Subject: New robotic lawn mower, with dock and shelter

Hello all,

Our cordless tool customers keep asking for a robotic mower for small gardens, up to 500 m². We want to sell one as a set: the mower, its charging dock and a small shelter to park it under. We plan 150,000 sets a year and need a works cost of about €180 a set, without pack and adapter.

The mower should be no more than 650 mm long, 450 wide and 230 high, and weigh at most 10.5 kg with its pack, so that one person can carry it. It should cut at least 160 mm wide, at heights from 35 to 50 mm or more, set without tools. Owners hate trimming edges, so on one flank the cut should come within 50 mm of the mower's outside. It must climb 30% on grass and mow for 1 hour at an average of 30 W. Keep the cutter at 2,800 rpm.

It uses our 18 V, 2 Ah slide-on tool pack (115 x 75 x 58 mm, 380 g, rails as on its drawing) and our 1.5 A adapter, which charges it at up to 21 V. The owner must be able to take the pack out by hand.

It lives outdoors all season and gets hosed down: IPX5. It must meet EN 50636-2-107, and the blades must stop within 2 s when someone lifts it or presses stop. Later we will sell a radio module, a magnetic-strip sensor and an obstacle sensor, so leave closed places for them that can be reached without opening the sealed housing.

The shelter should stay within 800 x 600 x 400 mm.

We mould in-house on presses up to 1,000 t and assemble on our own lines. Our regular suppliers cover sheet metal, castings, forgings, machining, powder metal, rubber, extrusions, thermoforming, wire goods, electronics and finishing.

Regards,
Product management, garden

# The design

**What the lawn asks of the wheels**

I start with the slope, at the mass limit. 10.5 kg weighs 103 N. On 30% the slope pulls back with 30 N, and I allow a tenth of the weight, 10 N, for rolling in grass. On wheels of 102 mm radius, 40 N is 4 N m, so each of two driven wheels needs 2 N m. At 30 rpm the mower does 0.32 m/s.

For shock I take the whole weight on one wheel, three times over: 310 N.

Two driven wheels at the back and one caster in front give three points, which always stand on uneven ground. Four wheels would need a pivoting axle to do the same. The caster has one barrel-shaped roller, 70 mm across. Its stem can drop 6 mm when the nose is lifted, and a magnet on top of it then leaves a Hall switch: that is the lift sensor.

**Where the disc and the pack go**

A disc on the centreline would be simplest to package. With a 180 mm cut and the right flank 205 mm from the centre, it would leave a 115 mm strip uncut. I move the disc 73 mm to the right, which brings the blade tips within 42 mm of the flank. The price is a guard close to the blades on that side: a slotted plate with three bars under the deck's outer edge.

The pack stands upright between the wheels. Motors on the axle line would be the shortest drive. But the wheels' bearings and seals take 50 mm on each side, and two motors 76 mm long behind them would leave 42 mm; the pack is 75 wide. So the motors lie 87 mm ahead of the axle, and two spur stages in a flat case bridge that distance. The stages, 17:43 and 17:59, give 8.8:1. A bought brushless motor with a 14:1 planetary head gives 0.3 N m at 265 rpm, so 2.6 N m at the wheel before losses, at 30 rpm. I rate the drive at 2 N m, with 4 for short peaks.

At 4 N m the last mesh carries 4 / 0.0443 = 90 N. Its small gear is moulded acetal, module 1.5, with 6.8 mm in mesh: 90 / (6.8 x 1.5 x 0.3) = 29.4 MPa at the tooth root. Acetal yields at about 65, less when warm, so I accept this for peaks only; tooth life is to be tested. The pinion and the large gear are sintered steel. Hobbed gears would run truer, but each would need a blank, a tooth cut and a broached bore. At 300,000 of each a year, the €180 decides for pressing.

The wheel's middle overhangs the main bearing by 34.5 mm, and the bearings stand 27.5 apart. The 310 N shock becomes 310 x 62 / 27.5 = 700 N on a 6001 bearing, which takes about 2.4 kN at rest. The 12 mm stainless axle sees 63 MPa there.

**Cutting**

A rigid steel bar of 180 x 30 x 2 mm would store about 10 J at 2,800 rpm, all of which can go into a stone or a foot. Three blades of 35 x 18 x 0.6 mm that swing on a plastic disc carry 0.6 J each, and fold back. The cutter motor drives the disc directly: 0.2 N m at 2,800 rpm is 59 W, twice the average that the brief allows for the whole mower, so thick grass has some reserve. The disc can run either way, which uses both edges of each blade.

For height I compare a vertical slide with two parallel arms. A slide that is pushed up at the deck's edge, 100 mm off its axis, jams unless its guides span more than 2 x 0.2 x 100 = 40 mm. The arms turn on four plain pins, inside the dry housing. They are 97 mm long and swing 9° up and down, which gives 30 mm of travel and a cut from 30 to 60 mm. The lower arm rests on a helical cam under a dial that turns 120° in four marks. The deck can ride up from the cam over a bump, though at the 60 mm mark only by 3 mm. I estimate the deck at 9 N, so the dial needs about 0.2 N m against slope and friction. The cam is steep enough to run back, so a ball detent holds it.

**Keeping the hose out**

A deep tub and a top cover enclose motors and boards. A flat foam gasket keeps the squeeze that it has taken, and may leak once the cover has been off, so I use a silicone seal with a 1.4 mm crest, pressed 0.6 mm in a groove. It takes little force, and 14 screws hold the cover. A one-fold rubber bellows closes the hole round the moving deck. O-rings seal the wheel motors' collars, the cutter motor's face and the dial's shaft. The caster's stem has no seal yet where it enters the housing through two bushes: before release it needs a lip seal there.

I don't rely on the hatch to keep the electronics dry, because people open it every season. The pack's bay is a well outside the sealed space, with its own drain. The terminal's wires pass through its floor inside an O-ring, and its two screws have seals under their heads.

**Materials and processes**

At this volume nearly everything is moulded. The tub is glass-filled polypropylene, 4 mm thick. Cover, shell and hatch are ASA, for sunlight. Gear cases, deck bracket and motor cup are glass-filled nylon, because they hold gears and pins in line. Walls carry draft, and long inside corners are rounded.

The shelter's roof can't be one moulding here: 800 x 600 mm at 30 MPa wants about 1,450 t, against 1,000. The largest moulding left, the dock plate of 590 x 518 mm, would take 935 t even as a full rectangle without slots. The roof becomes seven extruded PVC slats between two moulded frames, and four of them share one profile. Each seam has a gutter. The frames have a leg at the back only, so that the mower drives through, over flat steel feet 4 mm thick.

**Docking, stopping and wiring**

Contacts on the nose would make the mower reverse out of its dock. I put them on the right flank, 80 mm apart. Two sprung arms on the dock's tower fold aside as the mower passes, and it leaves forwards.

The stop button is 80 x 43 mm and must work when hit at its end. Its pin runs in bushes that span 26 mm; with friction of 0.2 and a push 40 mm off centre, it would jam only below 2 x 0.2 x 40 = 16 mm. Its magnet works two Hall switches. One tells the processor; the other trips a latch that shorts the motors without it.

One main board drives all three motors. Small boards serve the panel, the nose and the dock. Leads to the cover have slack, so that it can be lifted and unplugged. The charging lead parts at a sealed plug on the flank.

**Assembly and service**

The tub comes first, then wheel drives, caster, deck, main board and seal. The cover arrives with panel, hatch and terminal fitted, and is screwed on from below. Dial, wheels, shell, shield, disc and blades follow. The pack lifts out under a latched hatch, and each blade changes with one screw. To open the housing, the charging contacts, the shell and the dial come off first. One shell screw and three cover screws sit above the disc shield, and two cover screws above the edge of the nose box, so disc, shield and nose box must come off too. I accept that for a workshop job.

**Check against the brief**

- Size: met, about 590 x 400 x 204 of 650 x 450 x 230 mm.
- Mass: met, 9.2 of 10.5 kg with pack.
- Cut: met, 180 mm wide (at least 160), 30 to 60 mm high (35 to 50) by a hand dial, 42 mm from the right flank (at most 50).
- Cutter speed: met at 18 V, 2,800 rpm. At the pack's lowest 15 V it isn't shown: the motor's curve must prove it, or its winding change.
- 30% slope: torque met, 1.8 of 2 N m at 9.2 kg. Grip on wet grass is to be tested, once the load on the driven wheels has been worked out.
- One hour at 30 W: met on paper with a new pack, 18 V x 2 Ah = 36 Wh for 30.
- 500 m²: to be tested. It sweeps 0.32 x 0.18 m each second, about 200 m² an hour before overlap. The hours a week, with overlap and charging, are still to be worked out.
- Pack: met, 75 x 58 mm in a bay of 85 x 73, and out by hand; the rails are to be checked against its drawing.
- Adapter: met, 1.5 A and 21 V through 3 A fuses and 30 V plugs.
- IPX5, EN 50636-2-107 and the 2 s stop: missed for a lift by the tail, the rest to be tested, with the caster's stem sealed. The narrow guarded side is the point to watch. The lift sensor sits at the caster, so a lift by the tail alone doesn't stop the blades: there the 2 s stop is missed. Before release the tail needs a lift sensor of its own, at some cost: a tilt sensor could take a slow lift for a 30% slope, which is already 17°. How else to tell the two apart is still to be worked out, and the model has no such sensor yet.
- Later modules: places met for all three, with a lidded bay underneath, a box under the nose and a seat on the deck for the obstacle sensor. Screws from inside would put that seat out of reach unless the sealed housing is opened, so the plate over it has its two screws from above, in closed bosses in the cover. Their heads are sunk, but they show. The plate's front edge ends 1 mm clear of the shell; 7 mm further forward, it would be caught 6 mm under it. The wiring of all three is missed: before release each place needs a lead through the sealed wall, with a plug that can be reached from outside. Its route and seals are still to be worked out, and the model has no such leads.
- Shelter: met, about 725 x 525 x 360 of 800 x 600 x 400 mm. Blown rain will still reach the mower's outer side.
- €180: not costed; that takes suppliers' quotes and our moulding times. Sintered gears, shared slats, a single caster and a few common screw sizes serve it.

One more weak spot: I estimate that the bellows carries about half of the deck's weight. Cold rubber or caked grass could keep the deck from sinking, so that needs a trial, and a thinner fold if the deck hangs.

design.py (build123d, millimetres) builds the pieces and their assembly, and ends with product, the parts list, where each made piece names the folder of its shop programs. Its other words: bodies: what moves as one, the first standing still; joins: how the copies of a body hold; joints: a tree, each at 0 in the pose drawn; holds_by: the pair that keeps a setting, or hand, or load; lifted: off the floor for this move; loops: pins that close a linkage; couples: gears, screws, belts and cables; followers: pushed along until they touch; rolls: how it runs on the floor; springs: their two ends; cables: drawn only; order: each copy with the way it comes from, and how far; show: about six seconds of the product at work; along: threaded on before the wire is fixed; beside: lies by the product; slings: cloth or cord fast to two bodies; yearly: how many are made in a year; spec: the ratings, loads, sizes and flows of such a product; drives: what moves each axis. Part 1 of 5:

FILE: design.py
"""Robotic lawn mower with side-charging dock and shelter.

The mower's origin lies on the ground under the middle of the rear axle; the nose points to -y, its left is +x.
An outline is a list of corners (x, y) or (x, y, radius).
"""

import functools
import math

from build123d import *


def tan(degrees):
    return math.tan(math.radians(degrees))


def on_circle(radius, degrees, centre=(0, 0)):
    return centre[0] + radius * math.cos(math.radians(degrees)), centre[1] + radius * math.sin(math.radians(degrees))


# ---- Moulding and screws
TUB_WALL, SKIN, WALL, THIN = 4, 3.5, 3, 2.5  # the tub; cover and shell; gear cases and lugs; small mouldings
SKIN_CORNER, WALL_CORNER, THIN_CORNER = SKIN / 2, WALL / 2, THIN / 2  # the radius of an inside corner is half the wall
RIB_CORNER = 1  # at the roots of ribs and bosses, and in walls of 2
DRAFT = 1
RIB_DRAFT = 0.6
CASE_SCREW, DISC_SCREW, SMALL_SCREW = (3.9, 13), (3.5, 9.5), (2.9, 9.5)  # thread-forming pan heads: diameter, length
CASE_PILOT, CASE_HOLE, CASE_BOSS = 3.2, 4.4, 8
DISC_PILOT, DISC_HOLE = 3.1, 4
SMALL_PILOT, SMALL_HOLE, SMALL_BOSS = 2.4, 3.3, 6
BOARD_T = 1.6
FACE_GROOVE = 1.15  # depth of the groove for an O-ring with a cord of 1.5
SEAL_LEAD_IN = 20  # degrees: every edge that an O-ring is pushed over (ISO 3601-2)
SHUT_OFF = 5  # degrees: the lean of the faces on which a mould's halves shut
SIDE, FRONT = Plane.YZ, Plane.XZ  # sketch planes: (y, z) along +x, and (x, z) along -y

# ---- Skeleton
AXLE_Z = 102
WHEEL_X = 147  # the wheels' inner faces
DISC = (-73, -182)
DIAL = (-73, -278)
CASTER = (0, -368)
DECK_SLOPE = 7.5
DECK = Plane(origin=(0, -120, 179), x_dir=(1, 0, 0), z_dir=(0, -math.sin(math.radians(DECK_SLOPE)), math.cos(math.radians(DECK_SLOPE))))

# ---- Chassis tub and its seal
SEAL_LINE = [(-92, 38, 10), (-92, -119, 8), (-138, -119, 12), (-138, -300, 40), (-116, -368, 30), (-66, -405, 30),
             (66, -405, 30), (116, -368, 30), (138, -300, 40), (138, -119, 12), (92, -119, 8), (92, 38, 10)]
FLOOR_Z = 77
FLOOR_TOP = FLOOR_Z + TUB_WALL
FLANGE_Z, FLANGE_TOP, LIP_TOP = 123, 126, 132
GROOVE_W, LIP_T, SEAL_W, SEAL_H, SEAL_SQUEEZE = 4.4, 2, 3.6, 3, 0.6
SEAL_BASE, SEAL_CREST = 1.2, 1.4  # height of the foot that fills the groove, and width of the crest that the cover presses
COVER_SCREWS = [(side * x, y) for x, y in ((74, 47), (147, -132), (147, -229), (143, -316), (101, -391), (25, -414)) for side in (1, -1)]
CORNER_SCREWS, CORNER_POST, CORNER_WELL = [(side * 81, -113) for side in (1, -1)], 13.4, 8.4  # in hollow posts, they hold the cover down at the seal's two inner corners
BATTERY_BOX, BATTERY_BOX_Z = (-51, 51, -75, 24, 9), 45
MOTOR_LOBE, MOTOR_LOBE_Z = (56, 84, -76, 26, 9), 67
LOBE_COVER = (63.5, 76.5, -56, 6, 6.4)
GRIP_RECESS, GRIP_LIP, GRIP_Z = [(-90, 34), (90, 34), (90, 76, 24), (-90, 76, 24)], (-132, 132, 62, 91, 4), 62
GRIP_EDGE = (60, 41)  # y of the hood's front edge, at its foot and at its top
GRIP_WINDOWS = [((102, 79), 12), ((117, 79), 4)]  # place and size
WELL_D = 94
OUTER_BEAD, INNER_BEAD, BEAD_H, BEAD_SQUEEZE = (50.1, 52.4), (29.3, 31.1), 3, 0.7  # the bellows' rims, by their radii
BELLOWS_T, BELLOWS_WEB = 1.1, 1.2  # its fold, and the flats that lead to its rims
MODULE_BAY, MODULE_BAY_Z = (30, 110, -332, -264, 9), 92
MODULE_LID = (21, 121, -346, -250, 9)
MODULE_SCREWS = [(71, -256), (113, -339), (29, -339)]
NOSE_SHELF = (-64, 64, -438, -407, 7)
NOSE_BOX, NOSE_BOX_Z = (-48, 48, -452, -414, 7), (75, 100)
NOSE_SCREWS = [(56, -430), (-56, -430)]
VENT, LEAD_HOLE, SPRUE_MARK = (-62, -358), (-100, -352), (0, -26)
VENT_COVER, VENT_SCREWS = (44, 46, 6), [(VENT[0], VENT[1] + s * 17.5) for s in (1, -1)]
DRAIN, DRAIN_Z = (36, -39), 41  # the battery bay's drain, and its mouth under the tub
SPRUE_Z = BATTERY_BOX_Z - 1  # the sprue's mark and the ring round the drain
CHARGING_PLUG, CHARGING_SCREW, CHARGING_LUG_Z = (-146, -325, 88), (-136, -335), (88, 90)  # where plug and socket meet, and the socket's lug
SHELL_MOUNTS = [(160, -190, 126), (135, -362, 126), (-135, -362, 126), (-172, -132, 103)]  # x, y and the top of the ear
SHELL_CLIPS, CLIP_X, BRACKET_Z = (-155, -285), 173, 100
GROMMET_HOLE, GROMMET_D, GROMMET_LIP, SPIGOT_D = 12, 16, 2, 8
SHELL_WASHER = (5.3, 15)  # bore and outside: wider than the grommet's hole, so that the shell can't pull through
WIRE_D, WIRE_PAIR = 2.2, (1.6, -1.6)  # the two charging wires, side by side
MAIN_BOARD, MAIN_BOARD_AT, MAIN_BOARD_Z = (-63, 63, -58, 58), (63, -188), 92
MAIN_BOARD_SCREWS = [(x, y) for x in (-58, 58) for y in (-53, 53)]
MAIN_BOARD_POSTS = [(-24, 51), (14, 51), (-57, -14), (57, 11), (-14, -51)]
MAIN_SOCKETS = {"battery": (-42, 50), "left wheel": (-5, 49), "right wheel": (33, 49), "cutter": (-55, 4), "rain": (56, 22), "panel": (56, -4), "charge": (-30, -50), "sensor": (0, -51)}
HARNESS_CLIPS = [(-6, -270), (-6, -315)]
FLOOR_RIBS = (-160, -188, -216)

# ---- Top cover
COVER_Z = 132.5
EAR_TOP, GUSSET_T, GUSSET_TOP = 138.5, 3.4, 152
DRUM_R, SKIRT_Z = 95, 62
TAIL_SEAM_Z, TAIL_LABEL, TAIL_LABEL_Z = 86, (-86, 86, 89.5, 97, 1.5), 114
COVER_PLAN = [(-138, 110), *SEAL_LINE[3:9], (138, 110)]
SKIRT_CUT = [(-430, 40), (64, 40), (64, SKIRT_Z), (56, COVER_Z), (-430, COVER_Z)]
SCOOP, SCOOP_Z, SCOOP_R = [(-121, 130, 34), (-121, -126, 50), (121, -126, 50), (121, 130, 34)], 165, 30
HATCH_PLAN = [(-69.5, 55, 30), (-69.5, -110, 5), (69.5, -110, 5), (69.5, 55, 30)]
PLINTH_Z = 173
BAY, BAY_Z = (-42.5, 42.5, -59, 14, 7), 77
PANEL_AT = (44, -227)
PANEL_OPENING = [(-41, -73, 6), (41, -73, 6), (41, 28, 2), (43.5, 32, 2), (43.5, 81, 19), (-43.5, 81, 19), (-43.5, 32, 2), (-41, 28, 2)]
PANEL_SCREWS = [(x, y) for x in (-46, 46) for y in (-55, 3)]
WELL_SCREWS, WELL_LUG_W = [(-24, 71), (24, 71)], 12  # under the stop button, they hold the panel's tail down
DIAL_PLINTH_D, DIAL_PLINTH_Z, DIAL_WELL_D, DIAL_WELL_Z = 80, 164.5, 62, 160
DIAL_CORNER = 0.8  # all the radius that the plinth's low side and the groove under it have room for
DIAL_SEAT_D, DIAL_SEAT_Z, DIAL_SEAT_LEAD = 13.3, 156.3, 1.3  # seat of an O-ring 10 x 2, its floor, and the length of its lead-in
DIAL_BOSS_D, DIAL_BOSS_Z = 18, 155  # under that seat
ARM_RELIEF = (5, 1)  # length and depth of a bevel under the dial's well, into which the upper arm floats
DETENT_R, DETENT_ANGLE, DETENT_Z = 22, 240, 150
BLANK_PLATE = [(-58, -350, 2), (58, -350, 2), (65, -334, 2), (28, -316, 12), (-28, -316, 12), (-65, -334, 2)]  # its front ends 1 mm clear of the shell
BLANK_HALF = 63.4  # its two tips are blunt, which leaves room for the gate's stub
BLANK_SCREWS, BLANK_SEAT_Z, BLANK_FLOOR = [(-20, -340), (20, -340)], 145.5, 1.5  # the plate's cups stand on the seat; their floors carry the screws' heads
DECAL_LINE = [(-115, -129, 18), (-115, -228, 28), (-15, -228, 14), (-15, -258), (-14, -258), (-14, -227, 15), (-114, -227, 27), (-114, -130, 17), (80, -130), (80, -129)]
RAIN_PAD, RAIN_PINS = (73, 88, -34, 10, 7), [(80.5, -6), (80.5, 3)]
RAIN_SCREW, RAIN_BOSS_Z = (3, 12), SCOOP_Z - 6  # an electrode, and the face on which its nut clamps the wire's tag
TAG_T, TAG_REACH, TAG_EYE = 0.3, 4.5, 6.15  # a solder tag M3: its sheet, and how far out and up its eye lies
CONTACT_SCREWS = [(-212, 151), (-246, 146)]  # y, z
CONTACT_X = -140

# ---- Orange shell: its plan at the belt line, at the foot of the slope, half way up, and at the top crease
SHELL_BELT = [(-204, -30), (-204, -372, 170), (-142, -468, 125), (-8, -491, 330), (124, -466, 125), (188, -366, 190), (188, -30)]
SHELL_FOOT = [(-185, -30), (-185, -366, 170), (-130, -460, 115), (-6, -488, 290), (122, -463, 120), (186, -365, 188), (186, -30)]
SHELL_MID = [(-168, -30), (-168, -354, 150), (-118, -439, 104), (-4, -465, 270), (111, -442, 108), (169, -354, 165), (171, -30)]
SHELL_CREASE = [(-146, -30), (-146, -338, 130), (-101, -413, 88), (-2, -437, 240), (94, -417, 88), (140, -342, 145), (147, -30)]
SHELL_Z, SHELL_LIFT = 32, 4.6
BELT_SLOPE = 2.7
BELT = Plane(origin=(0, -100, 108), x_dir=(1, 0, 0), z_dir=(0, -math.sin(math.radians(BELT_SLOPE)), math.cos(math.radians(BELT_SLOPE))))
SHELL_OPENING = [(110, 0), (110, -100), (104, -306, 20), (123, -331, 8), (101, -371, 12), (44, -351, 30), (-42, -351, 30), (-103, -374, 14),
                 (-132, -314, 6), (-170.5, -308, 3), (-170.5, -148, 3), (-153, -146, 3), (-153, 0)]
CONTACT_BAY = (-187, -165, -306, -150)
SHELL_EDGE_LEAN = 3.2  # degrees: the moulds shut on the shell's cut edges, the guards' ends and the comb's slots
SHELL_REAR = [(-195, 10), (-195, -110, 6), (-150, -110), (-150, -107), (230, -107), (230, 10)]
SHELL_TAIL = [(-52, 20), (-56, 45), (-76, 112), (-76, 200), (20, 200), (20, 20)]
NOTCH_SIDE = [(-153, 20), (-172, 66, 10), (-198, 89.5, 14), (-520, 74.3), (-520, 20)]
NOTCH_FRONT = [(70, 20), (36, 78, 10), (-60, 78), (-61, 130), (-240, 130), (-240, 20)]
BADGE = [(117, -116, 4), (114, -205, 4), (134, -205, 4), (137, -116, 4)]
SHELF_Z = 72
SKIRT_SCREWS, COMB_SCREWS = [(-193, -215), (-193, -300), (-179, -385)], [(-124, -450), (-50, -471), (20, -473)]
SKIRT_END, SKIRT_TIP_Z = -412, 66
COMB_PITCH, COMB_SLOT, COMB_SLOT_Z = 17, 8.4, 67
COMB_FIN = (5.5, 16.5)  # how far a fin reaches inside the belt line, at its foot and at the shelf

# ---- Battery hatch, latch and pack
HINGE = (-104, 180)  # y, z
HINGE_HALF, HINGE_PIN, HINGE_ACCESS = 30, (3, 70), 4.6
HINGE_SCREWS = [(-20, -97), (20, -97)]
HATCH_OPEN = 80
HATCH_RISE = 3  # degrees: the lid climbs toward the tail
HATCH_TOP = Plane(origin=(0, -110, 186), x_dir=(1, 0, 0), z_dir=(0, -math.sin(math.radians(HATCH_RISE)), math.cos(math.radians(HATCH_RISE))))
HATCH_CROWN, CROWN_H = (-43, 43, -86, 53, 16), 9
LATCH_AT, LATCH_W, LATCH_L, LATCH_Z = (0, 27), 54, 26, (196, 204)
LATCH_PIVOT, LATCH_PIN, LATCH_TRAVEL, LATCH_POCKET_Z = (30.5, 198.5), (2, 70), 9, 191
CATCH_Y, CATCH_Z, HOOK_Y, PIN_PRESS, LATCH_SPRING_AT = 31, 182, 34.4, 0.08, (0, 21)
PACK_Y, PACK_W, PACK_T, PACK_H = -44, 75, 46, 115  # 20 V 2 Ah slide-on tool pack
TERMINAL_SCREWS, TERMINAL_LEAD = [(-14, -51), (14, -51)], (0, -51)
PACK_GROOVE, PACK_NECK, PACK_FOOT = 6, 24, 29  # width of the pack's grooves, and half widths of its neck and foot
HATCH_GASKET, HATCH_RIB, HATCH_SQUEEZE = (3.2, 9.2, 4), 1.4, 1.5  # the gasket's edges outside the bay's, and its thickness
PACK_PAD, PACK_PAD_Y = (30, 10, 6), -24

# ---- Control panel, in its own plane with the selector at the origin
PANEL_PLAN = [(-53, -85, 23), (53, -85, 23), (53, 24, 12), (48, 31, 8), (48, 85.5, 23), (-48, 85.5, 23), (-48, 31, 8), (-53, 24, 12)]
PANEL_BEZEL, PANEL_H, PANEL_LOW, PANEL_GAP = (-52.5, 52.5, -84.5, 28, 22.5), 9, 4.5, 1
WINDOW_AT, WINDOW_W, WINDOW_L, WINDOW_T = (0, -45), 67, 32, 1.5
GASKET = (0.2, 3.7, 1.5)  # its two edges inside the panel's, and its thickness
KEYS_X, KEYS_Y, KEY_W = 31, (-7, 8), 12
STOP_AT, STOP_W, STOP_L, STOP_R, STOP_Z, STOP_TRAVEL = (0, 56.5), 80, 43, 17, (3.5, 11.5), 3
STOP_POSTS, STOP_MAGNET, STOP_COLLAR_Z = [(x, STOP_AT[1]) for x in (-29.5, 29.5)], (16.5, STOP_AT[1]), 5.5
STOP_PIN, STOP_RIBS = (6, 36), (50, 130)
STOP_BUSHES, STOP_BUSH_L = [(9, -27), (10, -5)], 4  # outside and underside; so far apart that a push on the button's far end can't lock the pin
DISPLAY_BOARD = [(-39, -70, 4), (39, -70, 4), (39, 44, 4), (23.5, 44, 2), (23.5, 63, 2), (9.5, 63, 2), (9.5, 44, 2), (-39, 44, 4)]  # its tab reaches under the stop magnet
DISPLAY_BOARD_Z = -8  # its top
DISPLAY_SCREWS, PANEL_SOCKET = [(x, y) for x in (-33, 33) for y in (-65, 21)], (0, -22)
SELECTOR_D, SELECTOR_Z = 37, (10.3, 17)
SELECTOR_SEAT_Z, V_RING_H = 10, 4.6

# ---- Height dial
DIAL_D, DIAL_Z, DIAL_GRIP, DIAL_GRIP_Z = 60, (163, 166), (58, 16), 178
DIAL_POSE, DIAL_STEP = 210, 40  # degrees: where the grip points at 60 mm, and the turn for each 10 mm
CAM_SHAFT_D, CAM_SHAFT_FLATS, CAM_TOP = 10, (8.5, 8), 170  # two unequal flats, so that the dial fits one way only
CAM_LEAD, CAM_SHOULDER_Z = 2, DIAL_BOSS_Z - 0.2  # the length of the cone that leads the O-ring on

# ---- Charging contacts on the right flank
CONTACT_HOUSING = [(-150, 173, 14), (-305, 152.5, 8), (-305, 113, 8), (-150, 116, 14)]  # y, z
CONTACT_FACE_X, CONTACT_TIP_X = -168, -201
CONTACT_NOSES, CONTACT_Z = (-192, -272), 130
HOLDER_SCREW = (-232, CONTACT_Z)
PIGTAIL_Y, PIGTAIL_Z = -278, 136.2  # the open slot that the contacts' wires go down in, and the groove that leads to it
STRIP_T, STRIP_W, STRIP_LEG, STRIP_BEND, TONGUE_T = 0.6, 19, 18, 1.2, 4.4

# ---- Wheel drive, in its own frame: z outward along the axle from the gear case's back, x toward the motor
DRIVE_X, DRIVE_SPIGOT, DRIVE_SCREW_Z = 97, (9, 1), 4.5  # the tub's bosses enter the case by so much
HEAD_RATIO = 14  # the motor's planetary head
FIRST_STAGE, SECOND_STAGE = (1, 17, 43), (1.5, 17, 59)  # module and teeth
BACKLASH, PINION_Z, CLUSTER_Z, GEAR_HUB, IDLER_PIN = 0.12, (9, 17), (11, 17.8, 25.8), 19, (5, 32)
AXLE_GEAR_Z = (19, 26)  # 1.2 from the cluster's wheel: twice the end play of both
IDLER_REACH = SECOND_STAGE[0] * (SECOND_STAGE[1] + SECOND_STAGE[2]) / 2
MOTOR_REACH = IDLER_REACH + FIRST_STAGE[0] * (FIRST_STAGE[1] + FIRST_STAGE[2]) / 2
CASE_PLAN = [(-52, -73, 50), (MOTOR_REACH + 24, -17, 22), (MOTOR_REACH + 24, 17, 22), (-52, 73, 50)]
CASE_SPLIT, CASE_END, CASE_NOSE = 16, 38, 49
CASE_FLANGE, CASE_GROOVE = 2, (-1.6, 0.4)  # measured outward from the plan
CASE_EARS = [(x, s * y) for x, y in ((-43.5, 37.6), (20, 52.6), (87, 29.6)) for s in (1, -1)]
DRIVE_MOUNTS = [(-23, 0), (52, 13), (52, -13)]
WHEEL_MOTOR_D, WHEEL_MOTOR_L, WHEEL_MOTOR_PCD = 36, 76, 28
MOTOR_SPIGOT, MOTOR_SHOULDER = (36.4, 39.2, 7), (41.8, 1.5)  # on the case's back, round the motor: bore, outside and length; the step that pushes its O-ring home
COLLAR_BORE, COLLAR_SEAT = 39.4, (42.3, 4.3)  # in the tub: the bore that centres this spigot, and the seat of an O-ring 39 x 2 with its depth
AXLE_D, AXLE_FLAT, AXLE_STEPS = 12, 10.5, (5, 12, 30, 32, 51, 74.9, 90)  # journal, gear, collar, bearing and seal, wheel, thread
AXLE_JOURNAL, AXLE_COLLAR, AXLE_THREAD, THREAD_RELIEF = 8, 15, (8, 1.25), (6.4, 2)
SEAT_PLAY = 0.04  # the bearings are tight on the turning axle, and are pushed into their seats by hand
PINION_BORE, CLUSTER_BORE, GEAR_BORE = (6.05, 5.55), 5.15, (AXLE_D - 0.03, AXLE_FLAT - 0.02)
WHEEL_R, TREAD_R, RIM_R, WHEEL_W, LUGS = 102, 96, 94.2, 41, 24
CAP_R, WHEEL_WEB, CATCH_ANGLE, CATCH_WINDOW = 85, (21.5, 25), 12, 19
CAP_BEAD_Z, CAP_GATE_FLAT = (31.1, 32.4), CAP_R - 0.8  # the snap bead, and a flat on it between two catches, where the gate's stub has room

# ---- Caster, about its swivel axis
ROD_D, ROD_BEND, CASTER_TRAIL, CASTER_DROP = 8, 10, 25, 6
ROLLER_R, ROLLER_HALF = 35, 27
ROD_PATH = [(0, 0, 119.5), (0, 0, 70), (43, 4, 64), (43, CASTER_TRAIL, ROLLER_R), (-31, CASTER_TRAIL, ROLLER_R)]
CASTER_TUBE_D, CASTER_TUBE_Z, CASTER_FLANGE_Z = 18, (85, 105), 92
CASTER_SCREW_R, CASTER_SCREW_ANGLES, HOLDER_DEPTH = 21, (90, 210, 330), 5
SENSOR_POSTS, SENSOR_BOARD_Z = [(-27, 3), (27, 3)], 127
SENSOR_BOARD, SENSOR_SOCKET = (-78, 78, -11, 15), (14, 10)

# ---- Cutting deck, about the disc's axis, drawn at the 60 mm setting
CUT_Z, CUT_RANGE, FLOAT = 60, 30, 3
DISC_R, BLADE_PIVOT_R, HUB_SCREW_R = 72.5, 63.5, 13
BLADE, BLADE_EYE, BLADE_HOLE, BLADE_ANGLES = (35, 18, 0.6), 9, 6.3, (0, 120, 240)
INSERT_HOLE = 5.6  # for an M4 heat-set insert
DISH_Z, HUB_Z = 68, (70.5, 77.5)
SHIELD_Z, DOME_Z, SHIELD_RIM_Z = 68.5, 80, 48
SHIELD_PLAN = [(88, -96), (88, 88, 78), (-66, 88, 4), (-74, 74, 4), (-108, 74, 6), (-108, -96, 6)]
SHIELD_SCREWS, SHIELD_SPACER = [on_circle(25.6, a) for a in (30, 150, 270)], 6.4
GUARD_SCREWS, GUARD_Z = [(-101, -58), (-101, 48)], 49
CUP_R, CUP_Z, CUP_TOP = 32, 81.2, 135
CUTTER_MOTOR_D, CUTTER_MOTOR_L, CUTTER_MOTOR_Z, CUTTER_PCD = 42, 62, 85, 32
ARM_L, ARM_PIVOT_Y, ARM_PIVOT_Z, ARM_X, ARM_PIN = 97, -325, (115, 137), (31, 35), (5, 80)
ARM_PLAY = 0.5  # on each side of an arm
ARM_POSE = math.degrees(math.asin(CUT_RANGE / 2 / ARM_L))
DECK_PIN_Y = ARM_PIVOT_Y + ARM_L * math.cos(math.radians(ARM_POSE))
NOSE_AT, NOSE_R = 69.8, 2.2  # along the arm
BRACKET_SCREWS = [on_circle(58, a, DISC) for a in range(30, 360, 60)] + [(DISC[0] + x, -290) for x in (-44, 44)]
PLATE_Z, BRACKET_SCREW_Z = (82, 85), FLOOR_Z + 1
CAM_R = (20, 24)

# ---- Dock, about the middle of its plate
DOCK = Location((-542, -546, 0), (0, 0, 4))
DOCK_H = 14
DOCK_PLAN = [(-295, -222, 30), (295, -222, 30), (295, 192, 20), (262, 226, 20), (104, 226, 3), (104, 296, 10), (-170, 296, 10), (-170, 226, 3), (-262, 226, 20), (-295, 192, 20)]
RAMP_X, RAMP_Z = 248, 6
TOWER_X, SLOT_PITCH, SLOT_W, SLOT_FIRST = -34, 35, 24, 21
SLOT_ROWS = [(-192, -109), (-98, -13), (0, 87), (97, 189)]
DOCK_PEGS = [(-230, -178), (231, -178), (231, 178), (-230, 178), (-152, 272), (86, 272), (-125, 178), (57, 178)]
WIRE_Y, CHANNEL_W, CHANNEL_DEPTH = -6.5, 3.4, 3.5

# ---- Tower, about the middle of its front face at ground level
TOWER_Y, TOWER_SPLIT, TOWER_BACK = 238, 20, 54
TOWER_FACE = [(-81, DOCK_H, 2), (81, DOCK_H, 2), (72, 207, 12), (-72, 207, 12)]  # x, z
TOWER_ROOM = [(x, z, max(r, THIN + 2)) for x, z, r in TOWER_FACE]  # so that its inside corners stay round
TOWER_BROW, BROW_Z = 16, 176
TOWER_SEAM_Z, TOWER_DIMPLE = 125, (0, 150)
TOWER_LAP, TOWER_HOOD, TOWER_DRAINS = 3, (49, 38, 122), (-44, 44)  # the hood's half width, foot and top
TOWER_SCREWS = [(x * s, z) for x, z in ((66, 34), (58, 187)) for s in (1, -1)]
TOWER_FEET, TOWER_PINS = [(-68, -6.5), (68, -6.5)], [(-30, 10), (30, 10)]
DOCK_ARMS, DOCK_ARM_Y, DOCK_ARM_Z, DOCK_ARM_H, DOCK_ARM_SWING = (-40, 40), 1, 144, 26, 65
KEEPER_PIN, KEEPER_SCREWS, KEEPER_Y = (0, DOCK_ARM_Z), [(x, DOCK_ARM_Z) for x in (-62, 62)], (10, 12.5)
DOOR_HALF, DOOR_Z, DOOR_Y, DOOR_R = 24, (42, 105.4), (-1.2, 1.3), 7
DOOR_HINGE, DOOR_PIN, DOOR_OPEN = (2.7, 101.5), (3, 58), 90  # y, z; diameter, length
WIRE_CLIPS = [(x, 126) for x in (-51, 51)]
DOCK_TAIL, CONTACT_T = 11, 1.5
DOCK_CONTACT = [(DOCK_TAIL, -3.5, 2), (DOCK_TAIL, 3.5, 2), (-6, 3.5, 1), (-9, 9, 1), (-24, 9, 1), (-26, 12, 1), (-48, 12, 10), (-66, -6, 5), (-56, -12, 6), (-26, -12, 1), (-24, -9, 1), (-9, -9, 1), (-6, -3.5, 1)]  # y, z on an arm
CONTACT_KEYS, CONTACT_EYE = [(-15, 4.5), (-15, -4.5)], (DOCK_TAIL - 3.5, 0)
DOCK_BOARD, DOCK_BOARD_Y = (-45, 45, 42, 118), 17
DOCK_BOARD_SCREWS = [(x, z) for x in (-40, 40) for z in (47, 113)]
LAMP_Z, DOCK_INLET, DOCK_CLAMPS, DOCK_WIRES = 112, (26, 48), (0, 58), [(-36, 100), (36, 100)]  # on the board, seen from the back
LEAD_D, RELIEF_AT, RELIEF_Y, RELIEF_HOLE, RELIEF_PANEL = 3.8, (-26, 28), 53.6, (8, 7.3), 1.6

# ---- Shelter, about the middle of its width; the roof's line runs from the back over the crest to the nose
SHELTER = Location((-612, 0, 0), (0, 0, 1.3))
SHELTER_HALF, FRAME_W = 358, 62
ROOF_START = (349, 271)  # y, z
SLAT_W = 75
SLAT_HALF, SLAT_PAD = SHELTER_HALF - WALL - WALL_CORNER, 7.8  # the slats end on pads round their screws, clear of the frames' round corners
SLAT_T, SLAT_SKIN, SLAT_PORT, SLAT_SCREW_AT = 12, 1, 8, 9
SLAT_SEAM, SLAT_LAP, SLAT_LIP = 0.4, 6.5, 1.5  # each slat's lip laps over a gutter on the one behind it
ROOF_LINE = [(70, 87), *[(0, SLAT_W)] * 4, (110, 40), (0, 62), (22, 53)]  # (radius, degrees) or (0, length)
FRAME_DEPTH, FRAME_LEAN, LEG_Y = 40, FRAME_W * tan(RIB_DRAFT), 272
FOOT_X, FOOT_Y, FOOT_T = (315, 341), (80, 378), 4  # a flat strap, which the mower's wheel rolls over
FOOT_PEGS, FOOT_SCREWS, PEG_HOLE = (96, 363), (284, 337), 11  # along the strap

# ---- Bought parts
PAN_HEADS = {3.9: (7.4, 3.24), 3.5: (6.6, 2.9), 2.9: (5.5, 2.41), 3: (5.6, 2.4), 4: (8, 3.1)}  # diameter: head diameter, height
WHEEL_MOTOR = f"brushless planetary gear motor 36 mm, 18 V 15 W, {HEAD_RATIO}:1, 265 rpm, 0.3 N m, with Hall encoder"
CUTTER_MOTOR = "brushless motor 42 mm, 18 V 60 W, 2800 rpm, 0.2 N m, sealed bearings, with Hall encoder"
ENCODER = "rotary encoder 11 mm, 20 detents, 20 pulses, shaft 15, push switch"
MAIN_BEARING, SMALL_BEARING = "sealed ball bearing 6001-2RS, 12 x 28 x 8", "sealed ball bearing 608-2RS, 8 x 22 x 7"
MOTOR_SCREW, HUB_SCREW = (3, 8), (4, 10)
BEARINGS = {6001: (12, 17.1, 28, 8), 608: (8, 12.5, 22, 7)}  # bore, inner ring, outside, width
ENCODER_PINS, ENCODER_LUG, ENCODER_H = [(-2.5, -7.5), (0, -7.5), (2.5, -7.5), (-2.5, 7), (2.5, 7)], 5.6, 6.5
SPRINGS = {"detent": (4.8, 0.8, 9.6), "latch": (4.8, 0.5, 11), "stop": (10.6, 0.7, 8.8), "dock": (6, 0.8, 23.5)}  # outside, wire, fitted length


def rect(x0, x1, y0, y1, r=0):
    return [(x0, y0, r), (x1, y0, r), (x1, y1, r), (x0, y1, r)]


def around(centre, w, h, r=0):
    return rect(centre[0] - w / 2, centre[0] + w / 2, centre[1] - h / 2, centre[1] + h / 2, r)


def both_sides(half):
    """A symmetric outline or pattern from its +x half."""
    return [*half, *[(-p[0], *p[1:]) for p in reversed(half) if p[0]]]


def sketch(corners, z=0.0, grow=0.0, on=Plane.XY):
    """The face inside an outline, grown all round, at height z over a plane."""
    points = [Vector(p[0], p[1], z) for p in corners]
    count, runs = len(points), []
    hand = math.copysign(1, sum(points[k - 1].cross(points[k]).Z for k in range(count)))
    for k, point in enumerate(points):
        into, out = (point - points[k - 1]).normalized(), (points[(k + 1) % count] - point).normalized()
        turn = math.atan2(into.cross(out).Z, into.dot(out))
        outward = Vector(into.Y + out.Y, -into.X - out.X).normalized() * hand
        point = point + outward * (grow / math.cos(turn / 2))
        if len(corners[k]) > 2 and corners[k][2]:
            bulge = math.copysign(1, turn * hand)
            r = max(corners[k][2] + grow * bulge, 0.3)
            reach = r * abs(math.tan(turn / 2))
            runs.append((point - into * reach, point - outward * (bulge * r * (1 / math.cos(turn / 2) - 1)), point + out * reach))
        else:
            runs.append((point,))
    edges = []
    for k, run in enumerate(runs):
        if len(run) > 1:
            edges.append(Edge.make_three_point_arc(*run))
        edges.append(Edge.make_line(run[-1], runs[(k + 1) % count][0]))
    return on * Face(Wire(edges))


def ruled(*faces):
    return Solid.make_loft([face.outer_wire() for face in faces], ruled=True)


def drafted(corners, z0, z1, draft=DRAFT, grow=0.0, on=Plane.XY):
    """The two sketches of a drafted wall: true to the outline at z0, narrower toward z1."""
    return [sketch(corners, z0, grow, on), sketch(corners, z1, grow - abs(z1 - z0) * tan(draft), on)]


def prism(corners, z0, z1, draft=DRAFT, grow=0.0, r=0, on=Plane.XY):
    """A drafted block; r rounds the rim of its z1 end."""
    if draft:
        solid = ruled(*drafted(corners, z0, z1, draft, grow))
    else:
        solid = Solid.extrude(sketch(corners, z0, grow), (0, 0, z1 - z0))
    if r:
        solid = solid.fillet(r, solid.edges().group_by(Axis.Z)[-1 if z1 > z0 else 0])
    return on * solid


def half_section(corners):
    """The (radius, z) sketch of a round body."""
    return sketch(corners, on=FRONT)


def turned(corners, angle=360):
    return Solid.revolve(half_section(corners), angle, Axis.Z)


def peg(at, d, z0, z1, draft=RIB_DRAFT, on=Plane.XY, root=0):
    """A round pin of diameter d at z0, narrower toward z1; root is the radius with which it stands on a face at z0."""
    sunk, flare = z0 - math.copysign(0.5, z1 - z0), d / 2 + root + 0.2
    foot = [(0, sunk), (flare, sunk), (flare, z0)] if root else [(0, z0)]
    return on * (Pos(at[0], at[1]) * turned([*foot, (d / 2, z0, root), (d / 2 - abs(z1 - z0) * tan(draft), z1), (0, z1)]))


def rounded(room, r, opening):
    """A room with this radius on every edge but those of its opening, which faces that way."""
    mouth = room.faces().sort_by(Axis((0, 0, 0), opening))[-1].edges()
    return room.fillet(r, [e for e in room.edges() if e not in mouth])


def cut(solids):
    add(solids, mode=Mode.SUBTRACT)


def pad(*args, **sizes):
    add(prism(*args, **sizes))


def pocket(*args, **sizes):
    cut(prism(*args, **sizes))


def bosses(places, *args, **sizes):
    add([peg(at, *args, **sizes) for at in places])


def cored(places, *args, **sizes):
    """Holes that core pins form."""
    cut([peg(at, *args, **sizes) for at in places])


def holes(places, d, z0, z1, on=Plane.XY):
    cut([peg(at, d, z0, z1, 0, on) for at in places])


def seats(places, d, z0, z1, lead_in=0.5):
    """Straight bores that are open at z0, with a chamfer there."""
    step = math.copysign(lead_in, z1 - z0)
    cut([Pos(*at) * turned([(0, z0), (d / 2 + lead_in, z0), (d / 2, z0 + step), (d / 2, z1), (0, z1)]) for at in places])


def flatted(d, across, z0, z1, draft=0):
    """A round of diameter d at z0 with one flat, on its +y side."""
    return peg((0, 0), d, z0, z1, draft) & prism(rect(-d, d, -d, across - d / 2), z0, z1, draft)


def pointing(at, way):
    """The place of a screw whose head bears at a point and whose tip points that way."""
    return Plane(origin=at, z_dir=-Vector(way)).location


UP, DOWN, ORIGIN = (0, 0, 1), (0, 0, -1), [(0, 0)]


def deck_z(y):
    return DECK.origin.Z + (y - DECK.origin.Y) * tan(DECK_SLOPE)


def on_main_board(places):
    return [(MAIN_BOARD_AT[0] + x, MAIN_BOARD_AT[1] + y) for x, y in places]


def under(plane, lift=0.0):
    """All that lies under a plane."""
    return prism(rect(-400, 400, -600, 400), lift, -300, 0, on=plane)


def seal_band(inner, outer, z0, z1, draft=DRAFT):
    """A wall that follows the seal, between two distances from its middle."""
    past = math.copysign(1, z1 - z0)
    return prism(SEAL_LINE, z0, z1, draft, outer) - prism(SEAL_LINE, z0 - past, z1 + past, -draft, inner - tan(draft))


def outward(at, plan=SEAL_LINE):
    """The point of a plan that is nearest to a screw, and the way from there to the screw."""
    spot = Vector(at[0], at[1])
    root = sketch(plan).outer_wire().closest_points(Vertex(spot))[0]
    return root, (spot - root).normalized()


def ear(at, half_width, reach, plan=SEAL_LINE):
    """The outline of a round-ended lug that reaches from a screw to the nearest point of a plan, less reach."""
    root, way = outward(at, plan)
    across = Vector(-way.Y, way.X) * half_width
    root, tip = root + way * reach, Vector(at[0], at[1]) + way * half_width
    return [(p.X, p.Y, r) for p, r in ((root - across, 0), (tip - across, half_width - 0.5), (tip + across, half_width - 0.5), (root + across, 0))]


def bead_groove(bead, face, clamp):
    """The groove for one of the bellows' rims, in the face at that height; the other piece presses the rim at the height clamp."""
    return turned(rect(bead[0] - 0.3, bead[1] + 1.1, clamp + BEAD_SQUEEZE - BEAD_H, face + 1))


def tub_body(wall):
    """The tub's outside (wall 0), or the room that lies so far inside it."""
    top = LIP_TOP + 1 if wall else FLANGE_TOP
    shift = -GROOVE_W / 2 - wall + (top - FLANGE_TOP) * tan(DRAFT)
    with BuildPart() as body:
        pad(SEAL_LINE, top, FLOOR_Z + wall, grow=shift, r=5 - wall)
        pad(rect(*BATTERY_BOX), FLOOR_Z + 4, BATTERY_BOX_Z + wall, grow=-wall, r=5 - wall)
        if wall == 0:
            fillet(body.edges(Select.NEW), TUB_WALL / 2)
        x0, x1, y0, y1, r = MOTOR_LOBE
        add([prism(rect(a, b, y0, y1, r), FLOOR_Z + 4, MOTOR_LOBE_Z + wall, 3, -wall, 6 - wall) for a, b in ((x0, x1), (-x1, -x0))])
        pocket(rect(*MODULE_BAY), FLOOR_Z - 1, MODULE_BAY_Z + wall, 2, wall, 2 + wall)
        if wall == TUB_WALL:
            fillet(body.edges(Select.NEW), TUB_WALL / 2)
    return body.part


def shell_bracket(y, side, tip):
    """A stepped bracket on two webs, which hangs from the tub's flange and carries the shell."""
    half, root, knee = 11, 140, 153
    on = FRONT.offset(-y)
    step = [(root, FLANGE_TOP), (knee + 3, FLANGE_TOP), (knee + 3.5, BRACKET_Z + 3), (tip, BRACKET_Z + 3), (tip + 0.1, BRACKET_Z), (knee + 0.5, BRACKET_Z), (knee, FLANGE_Z), (root, FLANGE_Z)]
    web = [(126, FLANGE_Z + 1), (knee + 1, FLANGE_Z + 1), (knee + 1.5, BRACKET_Z + 1), (tip - 1, BRACKET_Z + 1), (tip - 1, BRACKET_Z - 1), (126, BRACKET_Z - 12)]
    strap, side_view = (prism([(side * x, z) for x, z in outline], -half, half, 0, on=on) for outline in (step, web))
    return strap + [side_view & prism(around((0, y + s * 9.5), 400, 2.4), FLANGE_Z + 1, FLOOR_Z, RIB_DRAFT) for s in (1, -1)]


def make_chassis_tub():
    with BuildPart() as tub:
        add(tub_body(0))
        pad(SEAL_LINE, FLANGE_TOP, FLANGE_Z, 0, GROOVE_W / 2 + LIP_T)
        fillet(tub.edges(Select.NEW).group_by(Axis.Z)[0], WALL_CORNER)
        pad(SEAL_LINE, FLANGE_TOP, LIP_TOP, grow=-GROOVE_W / 2)
        add(seal_band(GROOVE_W / 2, GROOVE_W / 2 + LIP_T, FLANGE_TOP, LIP_TOP))
        add([prism(ear(at, 6.5, 3), FLANGE_Z, FLANGE_TOP, 0) for at in (*COVER_SCREWS[2:10], CHARGING_SCREW)])
        add([prism(ear(at, 10.5, 3), FLANGE_Z, FLANGE_TOP, 0) for at in SHELL_MOUNTS[:3]])
        add([prism(ear(at, 10.4, -5), FLANGE_Z, FLANGE_Z - 6) - prism(ear(at, 8.4, -6), FLANGE_Z, FLANGE_Z - 7, -DRAFT) for at in SHELL_MOUNTS[:3]])
        add([shell_bracket(y, 1, CLIP_X + 7) for y in SHELL_CLIPS] + [shell_bracket(SHELL_MOUNTS[3][1], -1, 181)])
        pad(rect(*NOSE_SHELF), FLANGE_Z, FLANGE_TOP, 0)
        bosses(NOSE_SCREWS, 9, FLANGE_Z, FLOOR_Z + 3, root=WALL_CORNER)
        bosses([CHARGING_SCREW], 9, FLANGE_Z, CHARGING_LUG_Z[1])
        # the grip under the tail
        foot, head = GRIP_EDGE
        hood = prism(GRIP_RECESS, FLANGE_TOP, GRIP_Z, -DRAFT) + prism(rect(*GRIP_LIP), GRIP_Z, GRIP_Z + WALL, 0)
        hood = hood.fillet(WALL_CORNER, [e for e in hood.edges() if abs(e.center().Z - GRIP_Z - WALL) < 0.01 and GRIP_LIP[2] + 1 < e.center().Y < GRIP_LIP[3] - 10 and abs(e.center().X) < 95])
        hood -= [prism(GRIP_RECESS, GRIP_Z - 1, FLANGE_Z, grow=(FLANGE_Z - GRIP_Z + 1) * tan(DRAFT) - WALL, r=WALL_CORNER), prism([(20, 50), (foot, 50), (foot, GRIP_Z), (head, FLANGE_Z), (head, 130), (20, 130)], -150, 150, 0, on=SIDE)]
        hood -= [prism(around((side * x, y), size, size, 0.5), GRIP_Z - 1, GRIP_Z + WALL + 1, 0) for (x, y), size in GRIP_WINDOWS for side in (1, -1)]
        add(hood)
        # collars for the wheel motors, and blind bosses for their gear cases
        for side in (1, -1):
            on = drive_plane(side)
            bosses([(MOTOR_REACH, 0)], 47, 0, -9, 0, on=on)
            bosses(DRIVE_MOUNTS, DRIVE_SPIGOT[0] + 0.2, -9, DRIVE_SPIGOT[1], on=on)
        cut(tub_body(TUB_WALL))
        for side in (1, -1):
            on = drive_plane(side)
            holes([(MOTOR_REACH, 0)], COLLAR_BORE, 1, -13, on)
            holes([(MOTOR_REACH, 0)], COLLAR_SEAT[0], 1, -COLLAR_SEAT[1], on)
            cored([(MOTOR_REACH, 0)], COLLAR_SEAT[0], -MOTOR_SHOULDER[1], 0, -SEAL_LEAD_IN, on)
            cored(DRIVE_MOUNTS, CASE_PILOT, DRIVE_SPIGOT[1], DRIVE_SCREW_Z - CASE_SCREW[1] - 0.7, on=on)
        # floor: bosses inside, rims and rings underneath
        caster_screws = [on_circle(CASTER_SCREW_R, a, CASTER) for a in CASTER_SCREW_ANGLES]
        bosses(CORNER_SCREWS, CORNER_POST, FLOOR_TOP, LIP_TOP)
        bosses(caster_screws, CASE_BOSS, FLOOR_TOP, CASTER_FLANGE_Z, root=RIB_CORNER)
        bosses([CASTER], CASTER_TUBE_D + 7, FLOOR_TOP, CASTER_FLANGE_Z, root=WALL_CORNER)
        bosses(on_main_board(MAIN_BOARD_SCREWS), SMALL_BOSS + 0.4, FLOOR_TOP, MAIN_BOARD_Z, root=RIB_CORNER)
        bosses(on_main_board(MAIN_BOARD_POSTS), 3.4, FLOOR_TOP, MAIN_BOARD_Z)
        bosses(MODULE_SCREWS + VENT_SCREWS, SMALL_BOSS, FLOOR_TOP, FLOOR_TOP + 7.5)
        add([prism(around((x + dx, y), 2, 8), FLOOR_TOP, FLOOR_TOP + 12) for x, y in HARNESS_CLIPS for dx in (-4, 4)])
        rib = both_sides([(2.5, FLOOR_TOP - 1), (2.5, FLOOR_TOP), (1.3, FLOOR_TOP, RIB_CORNER), (1.3 - 7 * tan(DRAFT), FLOOR_TOP + 7)])
        add([Pos(Y=y) * prism(rib, -8, 133, 0, on=SIDE) for y in FLOOR_RIBS])
        add(prism(around(CASTER, 50, 50, 16), FLOOR_Z, FLOOR_Z - 1.2, 5) - prism(around(CASTER, 46, 46, 14), FLOOR_Z, FLOOR_Z - 2, -5))
        add(Pos(*DRAIN) * turned([(8.6, BATTERY_BOX_Z + 1), (10.6, BATTERY_BOX_Z + 1), (10.4, SPRUE_Z), (8.8, SPRUE_Z)]))
        pad(around((LEAD_HOLE[0] - 1, LEAD_HOLE[1] - 10), 22, 2.6), FLOOR_Z + 3, FLOOR_Z - 12)  # it keeps twigs off the charging lead
        pocket(rect(*LOBE_COVER), MOTOR_LOBE_Z - 1, MOTOR_LOBE_Z + 0.6, 5)
        pocket(around((MODULE_SCREWS[0][0], MODULE_LID[2] - 3), 22, 7, 2), FLOOR_Z - 1, FLOOR_Z + 1.2, 5)  # finger notch of the module lid
        bosses([SPRUE_MARK], 12, BATTERY_BOX_Z, SPRUE_Z, 10)
        holes([DISC], WELL_D, FLOOR_Z - 1, FLOOR_TOP + 1)
        cut(Pos(*DISC) * bead_groove(OUTER_BEAD, FLOOR_TOP, PLATE_Z[0]))
        cored([CASTER], CASTER_TUBE_D + 0.6, FLOOR_Z, CASTER_FLANGE_Z)
        holes([CASTER], 22, CASTER_FLANGE_Z - FACE_GROOVE, CASTER_FLANGE_Z)  # seat of an O-ring 18 x 1.5
        cored(caster_screws, CASE_PILOT, CASTER_FLANGE_Z, FLOOR_TOP)
        cored(on_main_board(MAIN_BOARD_SCREWS), SMALL_PILOT, MAIN_BOARD_Z, FLOOR_TOP)
        cored(MODULE_SCREWS + VENT_SCREWS, SMALL_PILOT, FLOOR_Z, FLOOR_TOP + 5.5)
        cored(NOSE_SCREWS, 5, FLANGE_TOP, FLOOR_Z + 17)
        cored(NOSE_SCREWS, CASE_PILOT, FLOOR_Z + 3, FLOOR_Z + 15)
        cored([CHARGING_SCREW], 5, FLANGE_TOP, CHARGING_LUG_Z[1] + 14)
        cored([CHARGING_SCREW], CASE_PILOT, CHARGING_LUG_Z[1], CHARGING_LUG_Z[1] + 12)
        cored(CORNER_SCREWS, CORNER_WELL, LIP_TOP - WALL, FLOOR_Z - 1, -RIB_DRAFT)
        holes(CORNER_SCREWS, CASE_HOLE, LIP_TOP - WALL - 1, LIP_TOP + 1)
        holes(COVER_SCREWS, CASE_HOLE, FLANGE_Z - 1, FLANGE_TOP + 1)
        holes(BRACKET_SCREWS, CASE_HOLE, FLOOR_Z - 1, FLOOR_TOP + 1)
        holes(BRACKET_SCREWS, 8.4, FLOOR_Z - 1, BRACKET_SCREW_Z)  # the heads stay clear of the floating shield
        holes([LEAD_HOLE], GROMMET_HOLE, FLOOR_Z - 1, FLOOR_TOP + 1)
        holes([DRAIN], GROMMET_HOLE, BATTERY_BOX_Z - 1, BATTERY_BOX_Z + TUB_WALL + 1)
        holes([VENT, *[on_circle(5, a, VENT) for a in range(0, 360, 60)]], 2, FLOOR_Z - 1, FLOOR_TOP + 1)
        cut([peg(at, GROMMET_HOLE, at[2] - WALL - 1, at[2] + 1, 0) for at in SHELL_MOUNTS])
        cut([prism(around((CLIP_X, y), 5, 16), BRACKET_Z - 1, BRACKET_Z + 4, 0) for y in SHELL_CLIPS])
    return tub.part


def make_perimeter_seal():
    """A narrow crest on a wide foot: it takes little force to press."""
    with BuildPart() as seal:
        extrude(sketch(SEAL_LINE, grow=SEAL_W / 2), SEAL_BASE)
        extrude(sketch(SEAL_LINE, grow=-SEAL_W / 2), SEAL_BASE, mode=Mode.SUBTRACT)
        add(seal_band(-SEAL_CREST / 2, SEAL_CREST / 2, SEAL_BASE, SEAL_H, 6))
    return seal.part


def make_vent_cover():
    """A grille that keeps grass off the vent; z = 0 is the face that bears on the tub."""
    grid = [(VENT[0] + 2.8 * i, VENT[1] + 2.8 * j) for i in range(-2, 3) for j in range(-2, 3) if abs(i * j) < 4]
    with BuildPart() as cover:
        loft(drafted(around(VENT, *VENT_COVER), 0, -2, 2), ruled=True)
        add(Pos(*VENT) * turned([(11.6, -2), (13.5, -2), (13.2, -4), (11.9, -4)]))
        cored([VENT], 18, 0, -0.6, 5)
        holes(grid, 1.4, 0, -3)
        holes(VENT_SCREWS, SMALL_HOLE, -3, 1)
    return cover.part


def make_module_lid():
    """Closes the bay for the radio modules; z = 0 is the face that bears on the tub."""
    with BuildPart() as lid:
        loft(drafted(rect(*MODULE_LID), 0, -2, 2), ruled=True)
        pad(rect(*MODULE_BAY), 0, 4, 3, -0.6)
        pocket(rect(*MODULE_BAY), 4, 0, 3, -2.6)
        cut(prism(rect(*MODULE_BAY), -2.1, -1.5, 0, 1) - prism(rect(*MODULE_BAY), -3, 0, 0))
        holes(MODULE_SCREWS, SMALL_HOLE, -3, 1)
    return lid.part


def make_nose_box():
    """The cup for the magnetic-strip module, under the nose."""
    low, high = NOSE_BOX_Z
    with BuildPart() as box:
        pad(rect(*NOSE_BOX), FLOOR_Z + 3, low, 3, r=3)
        pad(rect(*NOSE_BOX), FLOOR_Z + 3, high, grow=-0.3)
        pad(around((0, NOSE_SCREWS[0][1]), 126, 14, 6.5), FLOOR_Z + 3, FLOOR_Z + 0.5, 0)
        pocket(rect(*NOSE_BOX), high, low + 2.5, grow=-2.3, r=1)
        holes(NOSE_SCREWS, CASE_HOLE, FLOOR_Z, FLOOR_Z + 4)
    return box.part

def cover_side(wall):
    """The cover's side view: nose, sloping deck, and the drum round the axle."""
    kink, r = -82, DRUM_R - wall
    drop = wall / math.cos(math.radians(DECK_SLOPE))
    start = (kink, deck_z(kink) - drop)
    reach = math.hypot(kink, start[1] - AXLE_Z)
    touch = math.degrees(math.atan2(start[1] - AXLE_Z, kink) - math.acos(r / reach))
    rim = [on_circle(r, a, (0, AXLE_Z)) for a in (touch, 50, DRAFT)]
    low = SKIRT_Z - bool(wall)
    with BuildSketch(SIDE) as side:
        with BuildLine():
            ThreePointArc(*rim)
            Polyline(rim[2], (rim[2][0] + (rim[2][1] - low) * tan(DRAFT), low), (-420, low), (-420, deck_z(-420) - 4 - drop), (-388, deck_z(-388) - drop), start, rim[0])
        make_face()
        fillet(side.vertices().sort_by_distance((-388, deck_z(-388)))[0], 40 - wall)
    return side.sketch.face()


def cover_inside_x(z):
    """Where a screw head at height z bears on the inside of the cover's right wall."""
    return COVER_PLAN[0][0] - 1.5 + SKIN + (z + 3.7 - COVER_Z) * tan(DRAFT)


def panel_plane():
    return Plane(origin=(*PANEL_AT, deck_z(PANEL_AT[1])), x_dir=DECK.x_dir, z_dir=DECK.z_dir)


def on_panel(at, z=0.0):
    return tuple(panel_plane().from_local_coords((at[0], at[1], z)))


@functools.cache
def cover_body(wall):
    """The cover's outside (wall 0), or the room that lies so far inside it."""
    room, outside = wall == SKIN, wall == 0
    with BuildPart() as body:
        extrude(cover_side(wall), 150, both=True)
        add(prism(COVER_PLAN, SKIRT_Z - 2, 210, grow=1.5 - wall + (COVER_Z - SKIRT_Z + 2) * tan(DRAFT)), mode=Mode.INTERSECT)
        fillet([e for e in body.edges() if abs(e.center().X) > 130 and e.center().Y > -290 and e.center().Z > 160], max(4 - wall, SKIN_CORNER))
        pocket(SCOOP, 215, SCOOP_Z - wall, 6, 3 + wall, SCOOP_R + wall)
        if room:
            fillet(body.edges(Select.NEW), SKIN_CORNER)
        pad(HATCH_PLAN, SCOOP_Z - 5, PLINTH_Z - wall, 2, 0.4 - wall, SKIN_CORNER * room)
        if outside:
            fillet(body.edges(Select.NEW), SKIN_CORNER)
        pocket(rect(*BAY), PLINTH_Z + 1, BAY_Z - wall, RIB_DRAFT, wall + 0.6, WALL_CORNER + wall)
        if room:
            fillet(body.edges(Select.NEW), SKIN_CORNER)
        bosses([DIAL], DIAL_PLINTH_D - 2 * wall, 148, DIAL_PLINTH_Z - wall, DRAFT)
        if outside:
            fillet(body.edges(Select.NEW), DIAL_CORNER)
        cored([DIAL], DIAL_WELL_D + 2 * wall, DIAL_PLINTH_Z + 1, DIAL_WELL_Z - wall, DRAFT)
        if room or outside:
            level = DIAL_PLINTH_Z - SKIN if room else DIAL_WELL_Z
            fillet(body.edges().filter_by(GeomType.CIRCLE).filter_by(lambda e: (e.arc_center - Vector(*DIAL, level)).length < 0.01), DIAL_CORNER if room else WALL_CORNER)
        pocket(rect(DIAL[0] - 1.5, DIAL[0] + 1.5, DIAL[1] - 42, DIAL[1]), DIAL_PLINTH_Z + 1, DIAL_WELL_Z - wall, grow=wall)  # the well's drain
    return body.part


def gusset(at):
    """The rib that carries a screw's ear, as high as the cover's wall allows."""
    root, way = outward(at)
    reach, top = (Vector(*at) - root).length, max(min(deck_z(root.Y) - 4, GUSSET_TOP), EAR_TOP + 0.2)
    side = [(-1, COVER_Z), (reach, COVER_Z), (reach, EAR_TOP), (1, top), (-1, top)]
    return prism(ear(at, GUSSET_T / 2, 0), COVER_Z, top + 1, RIB_DRAFT) & prism(side, -3, 3, 0, on=Plane(origin=root, x_dir=way, z_dir=way.cross(Vector(UP))))


def well_lugs():
    """The outlines of the lugs that reach under the stop button's well from the rear edge of the panel's opening."""
    return [around(on_panel((x, y + 6), -SKIN), WELL_LUG_W, 22, 3) for x, y in WELL_SCREWS]


def pack_rail(side):
    """A T whose head fills a groove of the pack."""
    head = rect(side * (PACK_NECK - 0.05), side * PACK_FOOT, PACK_Y - PACK_GROOVE - 0.1, PACK_Y - 0.1)
    web = around((side * (PACK_FOOT + BAY[1]) / 2, PACK_Y - PACK_GROOVE / 2), BAY[1] - PACK_FOOT + 4, 3.6)
    return [prism(part, BAY_Z - 1, BAY_Z + 75, 0.5) for part in (head, web)]
